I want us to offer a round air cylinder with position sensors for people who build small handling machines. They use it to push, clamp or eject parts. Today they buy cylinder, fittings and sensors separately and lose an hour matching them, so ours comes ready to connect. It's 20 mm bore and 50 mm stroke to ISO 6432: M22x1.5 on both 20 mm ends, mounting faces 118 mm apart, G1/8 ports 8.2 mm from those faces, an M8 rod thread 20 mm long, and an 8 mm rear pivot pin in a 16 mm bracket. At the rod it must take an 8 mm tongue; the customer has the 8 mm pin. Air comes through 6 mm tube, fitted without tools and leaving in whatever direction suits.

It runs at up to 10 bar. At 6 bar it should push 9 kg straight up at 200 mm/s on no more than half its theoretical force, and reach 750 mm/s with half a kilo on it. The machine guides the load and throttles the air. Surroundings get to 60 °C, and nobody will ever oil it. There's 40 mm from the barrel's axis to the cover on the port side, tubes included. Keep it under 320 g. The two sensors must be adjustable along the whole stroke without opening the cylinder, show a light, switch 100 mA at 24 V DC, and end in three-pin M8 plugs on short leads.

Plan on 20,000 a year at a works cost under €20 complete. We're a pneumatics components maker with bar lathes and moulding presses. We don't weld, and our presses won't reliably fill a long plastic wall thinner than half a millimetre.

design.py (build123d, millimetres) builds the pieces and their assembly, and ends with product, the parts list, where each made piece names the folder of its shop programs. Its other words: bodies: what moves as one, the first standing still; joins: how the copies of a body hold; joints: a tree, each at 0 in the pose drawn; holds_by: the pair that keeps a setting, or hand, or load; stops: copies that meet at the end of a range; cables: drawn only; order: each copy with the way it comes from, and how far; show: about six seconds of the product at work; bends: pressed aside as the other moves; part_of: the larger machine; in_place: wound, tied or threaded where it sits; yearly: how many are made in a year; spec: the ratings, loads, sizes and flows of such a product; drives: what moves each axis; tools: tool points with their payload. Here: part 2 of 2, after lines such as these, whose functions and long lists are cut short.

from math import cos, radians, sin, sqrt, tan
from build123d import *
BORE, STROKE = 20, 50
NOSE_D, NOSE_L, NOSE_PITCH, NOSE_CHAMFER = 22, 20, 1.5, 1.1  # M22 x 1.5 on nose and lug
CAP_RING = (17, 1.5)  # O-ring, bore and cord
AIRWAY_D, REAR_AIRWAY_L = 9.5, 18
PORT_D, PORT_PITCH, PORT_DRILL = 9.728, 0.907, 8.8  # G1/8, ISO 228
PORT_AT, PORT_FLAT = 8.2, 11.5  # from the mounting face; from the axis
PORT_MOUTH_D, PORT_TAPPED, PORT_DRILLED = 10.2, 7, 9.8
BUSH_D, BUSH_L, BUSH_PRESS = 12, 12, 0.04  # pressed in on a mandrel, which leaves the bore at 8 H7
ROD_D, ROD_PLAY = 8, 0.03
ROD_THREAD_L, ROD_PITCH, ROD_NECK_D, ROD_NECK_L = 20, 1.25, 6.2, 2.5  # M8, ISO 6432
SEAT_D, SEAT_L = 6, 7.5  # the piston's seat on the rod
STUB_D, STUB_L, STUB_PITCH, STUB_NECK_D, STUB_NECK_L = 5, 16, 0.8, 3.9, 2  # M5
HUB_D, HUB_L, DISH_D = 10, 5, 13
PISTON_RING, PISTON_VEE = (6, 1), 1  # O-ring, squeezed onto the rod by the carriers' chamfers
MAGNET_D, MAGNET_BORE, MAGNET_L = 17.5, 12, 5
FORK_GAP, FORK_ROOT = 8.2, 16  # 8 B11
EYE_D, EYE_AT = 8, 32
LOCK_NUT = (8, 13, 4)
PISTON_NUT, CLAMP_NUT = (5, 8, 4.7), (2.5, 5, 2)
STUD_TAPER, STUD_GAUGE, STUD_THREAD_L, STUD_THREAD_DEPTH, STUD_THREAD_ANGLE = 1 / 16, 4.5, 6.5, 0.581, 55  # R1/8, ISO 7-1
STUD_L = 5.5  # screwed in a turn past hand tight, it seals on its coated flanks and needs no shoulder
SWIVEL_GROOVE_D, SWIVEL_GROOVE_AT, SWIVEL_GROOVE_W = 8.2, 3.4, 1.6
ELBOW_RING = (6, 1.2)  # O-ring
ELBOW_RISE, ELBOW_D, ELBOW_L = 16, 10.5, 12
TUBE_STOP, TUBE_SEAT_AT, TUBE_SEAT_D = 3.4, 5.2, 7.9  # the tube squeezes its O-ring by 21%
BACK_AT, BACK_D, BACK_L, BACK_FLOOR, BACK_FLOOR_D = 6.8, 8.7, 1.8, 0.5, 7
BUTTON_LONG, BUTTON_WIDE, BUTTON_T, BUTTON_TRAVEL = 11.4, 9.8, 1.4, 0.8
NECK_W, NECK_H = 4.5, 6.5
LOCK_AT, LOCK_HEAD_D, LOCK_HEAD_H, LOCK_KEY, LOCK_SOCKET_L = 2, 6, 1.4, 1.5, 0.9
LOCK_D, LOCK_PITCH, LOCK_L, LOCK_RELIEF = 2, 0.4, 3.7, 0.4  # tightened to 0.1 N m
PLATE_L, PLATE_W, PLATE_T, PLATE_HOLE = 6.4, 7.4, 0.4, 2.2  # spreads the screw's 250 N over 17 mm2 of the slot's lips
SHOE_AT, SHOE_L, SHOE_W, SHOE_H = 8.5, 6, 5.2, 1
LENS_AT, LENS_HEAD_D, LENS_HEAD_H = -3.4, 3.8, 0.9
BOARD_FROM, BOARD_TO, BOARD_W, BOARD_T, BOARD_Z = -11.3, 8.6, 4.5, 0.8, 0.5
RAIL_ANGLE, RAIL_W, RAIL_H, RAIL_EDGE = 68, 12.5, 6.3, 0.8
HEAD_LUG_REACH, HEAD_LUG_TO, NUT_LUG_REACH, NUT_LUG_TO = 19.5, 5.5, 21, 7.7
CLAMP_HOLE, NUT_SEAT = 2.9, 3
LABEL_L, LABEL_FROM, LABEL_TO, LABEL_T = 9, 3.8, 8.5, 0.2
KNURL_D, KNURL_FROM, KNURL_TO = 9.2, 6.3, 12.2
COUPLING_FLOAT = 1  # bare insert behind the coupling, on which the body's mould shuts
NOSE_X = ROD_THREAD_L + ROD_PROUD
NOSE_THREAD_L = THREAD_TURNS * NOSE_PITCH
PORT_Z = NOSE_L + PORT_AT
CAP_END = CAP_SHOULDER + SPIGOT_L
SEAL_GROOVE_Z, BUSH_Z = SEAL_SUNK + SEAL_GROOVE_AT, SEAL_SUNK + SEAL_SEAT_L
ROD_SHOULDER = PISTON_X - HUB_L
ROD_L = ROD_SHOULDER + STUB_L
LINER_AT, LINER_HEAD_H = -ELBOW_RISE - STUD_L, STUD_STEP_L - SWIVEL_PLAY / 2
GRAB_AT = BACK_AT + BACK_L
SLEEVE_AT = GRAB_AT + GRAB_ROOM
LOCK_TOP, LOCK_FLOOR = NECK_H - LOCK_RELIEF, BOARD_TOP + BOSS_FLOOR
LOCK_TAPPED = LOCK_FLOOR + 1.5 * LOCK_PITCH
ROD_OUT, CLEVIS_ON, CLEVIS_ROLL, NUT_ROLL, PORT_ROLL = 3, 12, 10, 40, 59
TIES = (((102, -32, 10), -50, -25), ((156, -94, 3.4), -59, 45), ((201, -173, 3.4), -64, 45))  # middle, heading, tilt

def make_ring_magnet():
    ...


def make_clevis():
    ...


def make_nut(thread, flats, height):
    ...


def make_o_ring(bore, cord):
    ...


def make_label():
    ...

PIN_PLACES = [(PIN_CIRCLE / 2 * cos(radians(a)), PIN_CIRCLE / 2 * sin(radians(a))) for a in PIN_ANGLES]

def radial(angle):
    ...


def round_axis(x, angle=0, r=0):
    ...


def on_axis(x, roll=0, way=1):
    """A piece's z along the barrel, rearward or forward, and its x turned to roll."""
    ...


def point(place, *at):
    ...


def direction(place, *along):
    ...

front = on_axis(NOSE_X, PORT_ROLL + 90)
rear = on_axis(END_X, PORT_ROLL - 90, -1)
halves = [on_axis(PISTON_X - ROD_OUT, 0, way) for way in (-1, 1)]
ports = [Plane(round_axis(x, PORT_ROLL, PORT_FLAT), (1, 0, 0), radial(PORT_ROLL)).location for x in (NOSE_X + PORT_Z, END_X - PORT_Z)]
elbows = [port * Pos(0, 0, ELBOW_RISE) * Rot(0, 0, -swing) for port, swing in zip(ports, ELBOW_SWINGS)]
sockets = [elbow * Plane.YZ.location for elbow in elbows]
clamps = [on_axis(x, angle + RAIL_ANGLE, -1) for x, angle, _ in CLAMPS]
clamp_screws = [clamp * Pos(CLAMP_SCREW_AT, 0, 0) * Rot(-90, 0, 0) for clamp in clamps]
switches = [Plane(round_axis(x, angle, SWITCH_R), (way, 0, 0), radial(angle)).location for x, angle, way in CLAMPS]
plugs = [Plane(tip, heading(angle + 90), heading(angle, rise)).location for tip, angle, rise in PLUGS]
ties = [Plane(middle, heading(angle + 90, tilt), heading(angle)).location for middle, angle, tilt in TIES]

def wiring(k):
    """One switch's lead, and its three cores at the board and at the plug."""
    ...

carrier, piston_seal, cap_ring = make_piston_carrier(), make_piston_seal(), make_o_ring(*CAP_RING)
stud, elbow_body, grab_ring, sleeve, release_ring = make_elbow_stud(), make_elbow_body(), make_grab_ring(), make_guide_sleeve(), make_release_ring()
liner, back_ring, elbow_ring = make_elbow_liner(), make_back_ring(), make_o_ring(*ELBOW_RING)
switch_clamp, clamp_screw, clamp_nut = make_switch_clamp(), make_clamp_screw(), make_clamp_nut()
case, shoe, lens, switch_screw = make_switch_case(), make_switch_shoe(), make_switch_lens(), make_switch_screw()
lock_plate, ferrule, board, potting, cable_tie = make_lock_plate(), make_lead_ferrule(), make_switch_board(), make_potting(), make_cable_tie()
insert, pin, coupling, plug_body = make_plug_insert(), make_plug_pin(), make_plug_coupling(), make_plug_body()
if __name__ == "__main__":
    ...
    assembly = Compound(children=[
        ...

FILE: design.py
        *[half * carrier for half in halves],  # Piston carrier
        *[half * piston_seal for half in halves],  # Piston seal
        halves[1] * make_o_ring(*PISTON_RING),  # Piston O-ring-1
        halves[1] * Pos(0, 0, -MAGNET_L / 2) * make_ring_magnet(),  # Ring magnet-1
        halves[1] * Pos(0, 0, HUB_L) * make_nut(*PISTON_NUT),  # Piston nut-1
        on_axis(CLEVIS_ON - ROD_OUT, NUT_ROLL) * make_nut(*LOCK_NUT),  # Lock nut-1
        on_axis(CLEVIS_ON - ROD_OUT, CLEVIS_ROLL, -1) * make_clevis(),  # Clevis-1
        *[port * stud for port in ports],  # Elbow stud
        *[port * Pos(0, 0, SWIVEL_GROOVE_AT + SWIVEL_GROOVE_W / 2) * elbow_ring for port in ports],  # Swivel O-ring
        *[elbow * elbow_body for elbow in elbows],  # Elbow body
        *[elbow * Pos(0, 0, LINER_AT) * liner for elbow in elbows],  # Elbow liner
        *[socket * Pos(0, 0, BACK_AT - ELBOW_RING[1] / 2) * elbow_ring for socket in sockets],  # Tube O-ring
        *[socket * Pos(0, 0, BACK_AT) * back_ring for socket in sockets],  # Back ring
        *[socket * Pos(0, 0, GRAB_AT) * grab_ring for socket in sockets],  # Grab ring
        *[socket * Pos(0, 0, SLEEVE_AT) * sleeve for socket in sockets],  # Guide sleeve
        *[socket * Pos(0, 0, SLEEVE_AT) * release_ring for socket in sockets],  # Release ring
        *[clamp * switch_clamp for clamp in clamps],  # Switch clamp
        *[place * Pos(0, 0, HEAD_LUG_TO) * clamp_screw for place in clamp_screws],  # Clamp screw
        *[place * Pos(0, 0, -NUT_SEAT) * Rot(180, 0, 30) * clamp_nut for place in clamp_screws],  # Clamp nut
        *[switch * case for switch in switches],  # Switch case
        *[switch * Rot(0, 0, turn) * Pos(SHOE_AT, 0, NECK_H) * shoe for switch in switches for turn in (0, 180)],  # Switch shoe
        *[switch * Pos(LENS_AT, 0, NECK_H) * lens for switch in switches],  # Switch lens
        *[switch * Pos(LOCK_AT, 0, RAIL_H) * lock_plate for switch in switches],  # Lock plate
        *[switch * Pos(LOCK_AT, 0, RAIL_H + PLATE_T) * switch_screw for switch in switches],  # Switch screw
        *[switch * ferrule for switch in switches],  # Lead ferrule
        *[switch * Pos(0, 0, BOARD_Z) * board for switch in switches],  # Switch board
        *[switch * potting for switch in switches],  # Potting
        switches[1] * Pos(0, -(LABEL_FROM + LABEL_TO) / 2, RAIL_H) * make_label(),  # Label-1
        *[plug * insert for plug in plugs],  # Plug insert
        *[plug * Pos(x, y) * pin for plug in plugs for x, y in PIN_PLACES],  # Plug pin
        *[plug * coupling for plug in plugs],  # Plug coupling
        *[plug * plug_body for plug in plugs],  # Plug body
        *[tie * cable_tie for tie in ties],  # Cable tie
    ])


def made(name, material, finish, **more):
    return {name: {"folder": name.lower().replace(" ", "_"), "material": material, "finish": finish, **more}}


def thread(male, d, pitch, start, end):
    return {"male": male, "d": d, "pitch": pitch, "from": start, "to": end}


def o_ring(bore, cord):
    return {"bought": f"ORING {bore}x{cord}", "material": "rubber NBR", "finish": "black rubber"}


def put(copies, place=None, along=(0, 0, 1), travel=20):
    step = {"put": [copies] if isinstance(copies, str) else copies}
    return step if place is None else {**step, "from": list(direction(place, *along)), "travel": travel}


def elbow_steps(n):
    port, socket = ports[n - 1], sockets[n - 1]
    inside = ("Tube O-ring", "Back ring", "Grab ring", "Guide sleeve", "Release ring")
    return [
        {"group": f"socket {n}", "steps": [put(f"Elbow body-{n}"), *[put(f"{name}-{n}", socket) for name in inside]]},
        {"group": f"elbow {n}", "steps": [
            put(f"Elbow stud-{n}"), put(f"Swivel O-ring-{n}", port), put(f"@socket {n}", port), put(f"Elbow liner-{n}", port, (0, 0, -1), 25)]},
        put(f"@elbow {n}", port),
    ]


def switch_steps(n):
    switch, clamp, screw = switches[n - 1], clamps[n - 1], clamp_screws[n - 1]
    return [
        {"group": f"switch {n}", "steps": [
            put(f"Switch case-{n}"), put(f"Switch lens-{n}", switch), put([f"Switch shoe-{2 * n - 1}", f"Switch shoe-{2 * n}"], switch),
            put(f"Lead ferrule-{n}", switch, (0, 0, -1)), put(f"Switch board-{n}", switch, (0, 0, -1)), {"put": [f"Potting-{n}"], "in_place": "poured"}]},
        put(f"Switch clamp-{n}", clamp, (-1, 0, 0), 40),
        put(f"Clamp nut-{n}", screw, (0, 0, -1)),
        put(f"Clamp screw-{n}", screw),
        {"put": [f"@switch {n}"], "path": [[24, 0, 0], list(direction(switch, 0, 0, 20))]},
        put(f"Lock plate-{n}", switch),
        put(f"Switch screw-{n}", switch),
    ]


def plug_steps(n):
    plug = plugs[n - 1]
    return [
        {"group": f"plug {n}", "steps": [
            put([f"Plug pin-{3 * n - k}" for k in range(3)]), put(f"Plug insert-{n}", plug),
            put(f"Plug coupling-{n}", plug), put(f"Plug body-{n}", plug)]},
        {"put": [f"@plug {n}"], "from": [0, 0, 1], "travel": 20},
    ]


PAIR = (1, 2)
PORT_THREAD = thread(False, PORT_D, PORT_PITCH, [0, -PORT_FLAT, PORT_Z], [0, PORT_TAPPED - PORT_FLAT, PORT_Z])
NOSE_THREAD = thread(True, NOSE_D, NOSE_PITCH, [0, 0, 0], [0, 0, NOSE_THREAD_L])

product = {
    "name": "Round pneumatic cylinder 20 x 50 with two position switches",
    "yearly": 20000,
    "part_of": "pneumatic handling machine",
    "pieces": {
        **made("Barrel", "stainless steel 304", "stainless steel", set=True),
        **made("Front cap", "aluminium 6061-T6", "anodised aluminium", threads=[PORT_THREAD, NOSE_THREAD]),
        **made("Rear cap", "aluminium 6061-T6", "anodised aluminium", threads=[PORT_THREAD, NOSE_THREAD]),
        **made("Rod", "stainless steel 303", "stainless steel", threads=[
            thread(True, ROD_D, ROD_PITCH, [0, 0, 0], [0, 0, ROD_THREAD_L - ROD_NECK_L]),
            thread(True, STUB_D, STUB_PITCH, [0, 0, ROD_SHOULDER + SEAT_L + STUB_NECK_L], [0, 0, ROD_L])]),
        **made("Rod bush", "sintered bronze", "bronze"),
        **made("Rod seal", "TPU", "#1c1a1a rubber"),
        **made("Piston carrier", "aluminium 6061-T6", "aluminium"),
        **made("Piston seal", "TPU", "#1c1a1a rubber"),
        **made("Clevis", "free-cutting steel 11SMnPb30", "zinc steel", threads=[thread(False, ROD_D, ROD_PITCH, [0, 0, 0], [0, 0, FORK_ROOT])]),
        **made("Elbow stud", "brass C360", "nickel", threads=[thread(True, PORT_D, PORT_PITCH, [0, 0, STUD_THREAD_L - STUD_L], [0, 0, -STUD_L])]),
        **made("Elbow body", "acetal (POM)", "black plastic"),
        **made("Elbow liner", "brass C360", "brass"),
        **made("Back ring", "brass C360", "brass"),
        **made("Grab ring", "stainless spring steel 301", "stainless steel", flexible=True),
        **made("Guide sleeve", "brass C360", "nickel"),
        **made("Release ring", "PA6", "#1478e6 plastic"),
        **made("Switch clamp", "PA6", "black plastic", flexible=True),
        **made("Switch case", "PA6-GF30", "black plastic", threads=[
            thread(False, LOCK_D, LOCK_PITCH, [LOCK_AT, 0, LOCK_TOP], [LOCK_AT, 0, LOCK_TAPPED])]),
        **made("Switch shoe", "PA6", "#3a7cc8 plastic"),
        **made("Switch lens", "PC", "#4a4824 plastic"),
        **made("Lock plate", "stainless steel 304", "blackened steel"),
        **made("Switch screw", "stainless steel 304", "stainless steel", threads=[thread(True, LOCK_D, LOCK_PITCH, [0, 0, 0], [0, 0, -LOCK_L])]),
        **made("Switch board", "FR4", "green plastic"),
        **made("Plug insert", "PA6", "black plastic"),
        **made("Plug pin", "brass C260", "gold"),
        **made("Plug coupling", "brass C360", "nickel"),
        **made("Plug body", "TPU", "#1b1e20 rubber"),
        "Pivot bush": {"bought": "wrapped plain bush ISO 3547 8x10x15", "material": "steel", "finish": "blackened steel", "grams": 3},
        "Ring magnet": {"bought": "bonded ferrite ring magnet 17.5x12x5, axial, 0.25 T", "finish": "dark grey plastic", "grams": 2.3},  # either way round
        "Piston nut": {"bought": "ISO4032 M5"},
        "Lock nut": {"bought": "ISO4035 M8", "finish": "zinc steel"},
        "Clamp screw": {"bought": "ISO4762 M2.5x12", "finish": "stainless steel"},
        "Clamp nut": {"bought": "ISO10511 M2.5"},
        "Cap O-ring": o_ring(*CAP_RING),
        "Piston O-ring": o_ring(*PISTON_RING),
        "Swivel O-ring": o_ring(*ELBOW_RING),
        "Tube O-ring": o_ring(*ELBOW_RING),
        "Potting": {"bought": "polyurethane potting resin", "material": "resin", "finish": "clear", "grams": 0.3},
        "Lead ferrule": {"bought": "crimp ferrule for 2.9 mm cable, 2.5 long", "material": "brass", "finish": "brass", "grams": 0.04},
        "Label": {"bought": "self-adhesive marker label, blank", "material": "PET", "finish": "#f0dc5a plastic", "grams": 0.02},
        "Cable tie": {"bought": "cable tie 2.5 x 100", "material": "PA6", "finish": "black plastic", "grams": 0.15},
    },
    "bodies": {
        "body": ["Barrel-1"],
        "rod": ["Rod-1", "Piston carrier-1", "Piston carrier-2", "Piston seal-1", "Piston seal-2", "Piston O-ring-1", "Ring magnet-1",
                "Piston nut-1", "Lock nut-1", "Clevis-1"],
        **{f"elbow {n}": [f"{name}-{n}" for name in ("Elbow body", "Elbow liner", "Tube O-ring", "Back ring", "Grab ring", "Guide sleeve")] for n in PAIR},
        **{f"release {n}": [f"Release ring-{n}"] for n in PAIR},
        **{f"coupling {n}": [f"Plug coupling-{n}"] for n in PAIR},
    },
    "joins": [
        ["Barrel-1", "Front cap-1", "crimp"], ["Barrel-1", "Rear cap-1", "crimp"],
        ["Rod bush-1", "Front cap-1", "press"], ["Rod seal-1", "Front cap-1", "snap"], ["Pivot bush-1", "Rear cap-1", "press"],
        ["Piston nut-1", "Rod-1", "glue"],  # thread locker; tightened to 2 N m
        ["Label-1", "Switch clamp-2", "glue"],
        # The sleeve snaps into its groove, and the liner's barbs hold it; the release ring's snap keeps it captive and free to move
        *[[f"{a}-{n}", f"{b}-{n}", how] for n in PAIR for a, b, how in (
            ("Piston seal", "Piston carrier", "overmould"), ("Guide sleeve", "Elbow body", "snap"),
            ("Elbow liner", "Elbow body", "press"), ("Release ring", "Guide sleeve", "snap"), ("Switch lens", "Switch case", "glue"),
            ("Potting", "Switch case", "glue"), ("Potting", "Switch board", "glue"), ("Potting", "Lead ferrule", "glue"),
            ("Plug body", "Plug insert", "overmould"))],
        *[[f"Switch clamp-{n}", "Barrel-1", "clamp"] for n in PAIR],
        *[[f"Switch shoe-{2 * n - k}", f"Switch case-{n}", "glue"] for n in PAIR for k in range(2)],
        *[[f"Plug insert-{n}", f"Plug pin-{3 * n - k}", "overmould"] for n in PAIR for k in range(3)],
    ],
    # The rear pivot and the clevis eye are hinges too, on pins that belong to the host
    "joints": [
        {"name": "rod", "type": "turn-slide", "on": "body", "moves": "rod", "at": list(round_axis(NOSE_X + BUSH_Z + BUSH_L / 2)),
         "axis": [-1, 0, 0], "range": [-ROD_OUT, STROKE - ROD_OUT]},
        *[{"name": f"swivel {n}", "type": "hinge", "on": "body", "moves": f"elbow {n}", "at": list(port.position),
           "axis": list(radial(PORT_ROLL)), "holds_by": [f"Swivel O-ring-{n}", f"Elbow body-{n}"]} for n, port in zip(PAIR, ports)],
        # A finger presses each release ring in and the teeth push it back; it is free to turn as well
        *[{"name": f"release {n}", "type": "slide", "on": f"elbow {n}", "moves": f"release {n}", "at": list(point(socket, 0, 0, ELBOW_L)),
           "axis": list(direction(socket, 0, 0, -1)), "range": [0, BUTTON_TRAVEL], "holds_by": "hand"} for n, socket in zip(PAIR, sockets)],
        *[{"name": f"coupling {n}", "type": "turn-slide", "on": "body", "moves": f"coupling {n}", "at": list(point(plug, 0, 0, KNURL_FROM)),
           "axis": list(direction(plug, 0, 0, 1)), "range": [0, COUPLING_FLOAT], "holds_by": "hand"} for n, plug in zip(PAIR, plugs)],
    ],
    "stops": [
        {"joint": "rod.slide", "at": -ROD_OUT, "between": ["Piston seal-2", "Rear cap-1"]},
        {"joint": "rod.slide", "at": STROKE - ROD_OUT, "between": ["Piston seal-1", "Front cap-1"]},
        *[{"joint": f"release {n}", "at": at, "between": [f"Release ring-{n}", f"Guide sleeve-{n}"]} for n in PAIR for at in (0, BUTTON_TRAVEL)],
        *[{"joint": f"coupling {n}.slide", "at": at, "between": [f"Plug coupling-{n}", f"{stop}-{n}"]}
          for n in PAIR for at, stop in ((0, "Plug insert"), (COUPLING_FLOAT, "Plug body"))],
    ],
    "bends": [[f"Grab ring-{n}", f"Release ring-{n}"] for n in PAIR],
    # Air drives both piston halves; these are the forces outward at 6 and 10 bar, and inward they are 158 and 264 N
    "drives": [{"joint": "rod.slide", "by": ["Barrel-1", "Piston seal-2"], "rated": 188, "peak": 314, "speed": 750, "brake": False}],
    # Payload and top speed are separate limits. The buffers take 0.2 J: 0.7 kg in all at 750 mm/s, or the full payload at 200 mm/s,
    # as set by the exhaust throttles on the host's valve. The payload acts along the rod, and the host's guide carries side loads.
    "tools": [{"on": "Clevis-1", "at": list(round_axis(CLEVIS_ON - ROD_OUT - EYE_AT)), "payload_kg": 9}],
    # Supply: 24 V DC from the host's input module, 6 mA for each switch and up to 100 mA for its output.
    # Each switch's output drops 1.1 V, latches off above 190 mA until the magnet leaves, clamps a coil's surge,
    # and bears a reversed supply and being plugged in live.
    # Front switch, lead and plug 1, and rear switch, lead and plug 2: pin 1 brown +24 V, pin 4 black signal (24 V when on), pin 3 blue 0 V.
    # The cores are soldered to boards and cups. The sensors read the field along the barrel, of either sign, and trip at 2.8 mT.
    # The magnet gives 10.6 mT there, and 1.6 in its side lobes: one pulse 9 mm long, with 0.6 mm of hysteresis.
    # As set, the front switch is on over the last 6 mm of the stroke and the rear one from 24 to 33 mm out;
    # slid back to within 4 mm of the rear cap, that one signals the rod fully in.
    # Air at 1 to 10 bar comes from the host's 5/2 valve; the host's dump valve is the emergency stop.
    "cables": [*wiring(0), *wiring(1)],
    # Piston seals, plug inserts and plug bodies are moulded on where they are put; the clamps are sprung open over the barrel
    # Bore, lips, O-rings and rod are greased for life before the barrel goes on. Each lead is threaded through its case before the ferrule is crimped.
    "order": [
        put("Rod-1"),
        *[{"group": f"piston half {n}", "steps": [put(f"Piston carrier-{n}"), put(f"Piston seal-{n}", half)]} for n, half in zip(PAIR, halves)],
        *[put(name, front, travel=30) for name in ("@piston half 1", "Piston O-ring-1", "Ring magnet-1", "@piston half 2", "Piston nut-1")],
        {"group": "front end", "steps": [
            put("Front cap-1"), put("Rod bush-1", front, (0, 0, -1), 25), put("Rod seal-1", front, (0, 0, -1)), put("Cap O-ring-1", front)]},
        put("@front end", front, (0, 0, -1), 80),
        put("Barrel-1", front, travel=90),
        {"group": "rear end", "steps": [put("Rear cap-1"), put("Pivot bush-1", rear, (1, 0, 0)), put("Cap O-ring-2", rear)]},
        put("@rear end", front),
        put("Lock nut-1", front, (0, 0, -1)),
        put("Clevis-1", front, (0, 0, -1)),
        *[step for steps in (switch_steps, elbow_steps, plug_steps) for n in PAIR for step in steps(n)],
        put("Label-1", switches[1]),
        {"put": [f"Cable tie-{n + 1}" for n in range(len(TIES))], "in_place": "tied"},
    ],
    "show": [
        {"move": {"rod.slide": STROKE - ROD_OUT}, "seconds": 1.2},
        {"light": True, "seconds": 0.6},
        {"move": {"rod.slide": -ROD_OUT}, "seconds": 1.2},
        {"move": {"rod.turn": 90, "swivel 1": 45, "swivel 2": 45}, "seconds": 1},
        {"move": {"rod.slide": STROKE - ROD_OUT}, "seconds": 0.8},
        {"move": {"rod.slide": 0, "rod.turn": 0, "swivel 1": 0, "swivel 2": 0}, "seconds": 1.2},
    ],
    "spec": {
        "grams": 275,
        "volts": 24,
        "mates": [["Front cap-1", "M22x1.5"], ["Rear cap-1", "M22x1.5"], ["Front cap-1", "G1/8"], ["Rear cap-1", "G1/8"],
                  ["Rod-1", "M8"], ["Plug coupling-1", "M8x1"], ["Plug coupling-2", "M8x1"]],
        "loads": [{"in": "Barrel-1", "bar": 10}, {"on": "Clevis-1", "newtons": 314, "way": [-1, 0, 0]}],
        "flows": [{"of": "air", "bar": 10, "in": list(point(socket, 0, 0, TUBE_STOP + 0.5)), "out": list(point(cap, 0, (ROD_D + AIRWAY_D) / 4, CAP_END - 1))}
                  for socket, cap in zip(sockets, (front, rear))],
    },
}
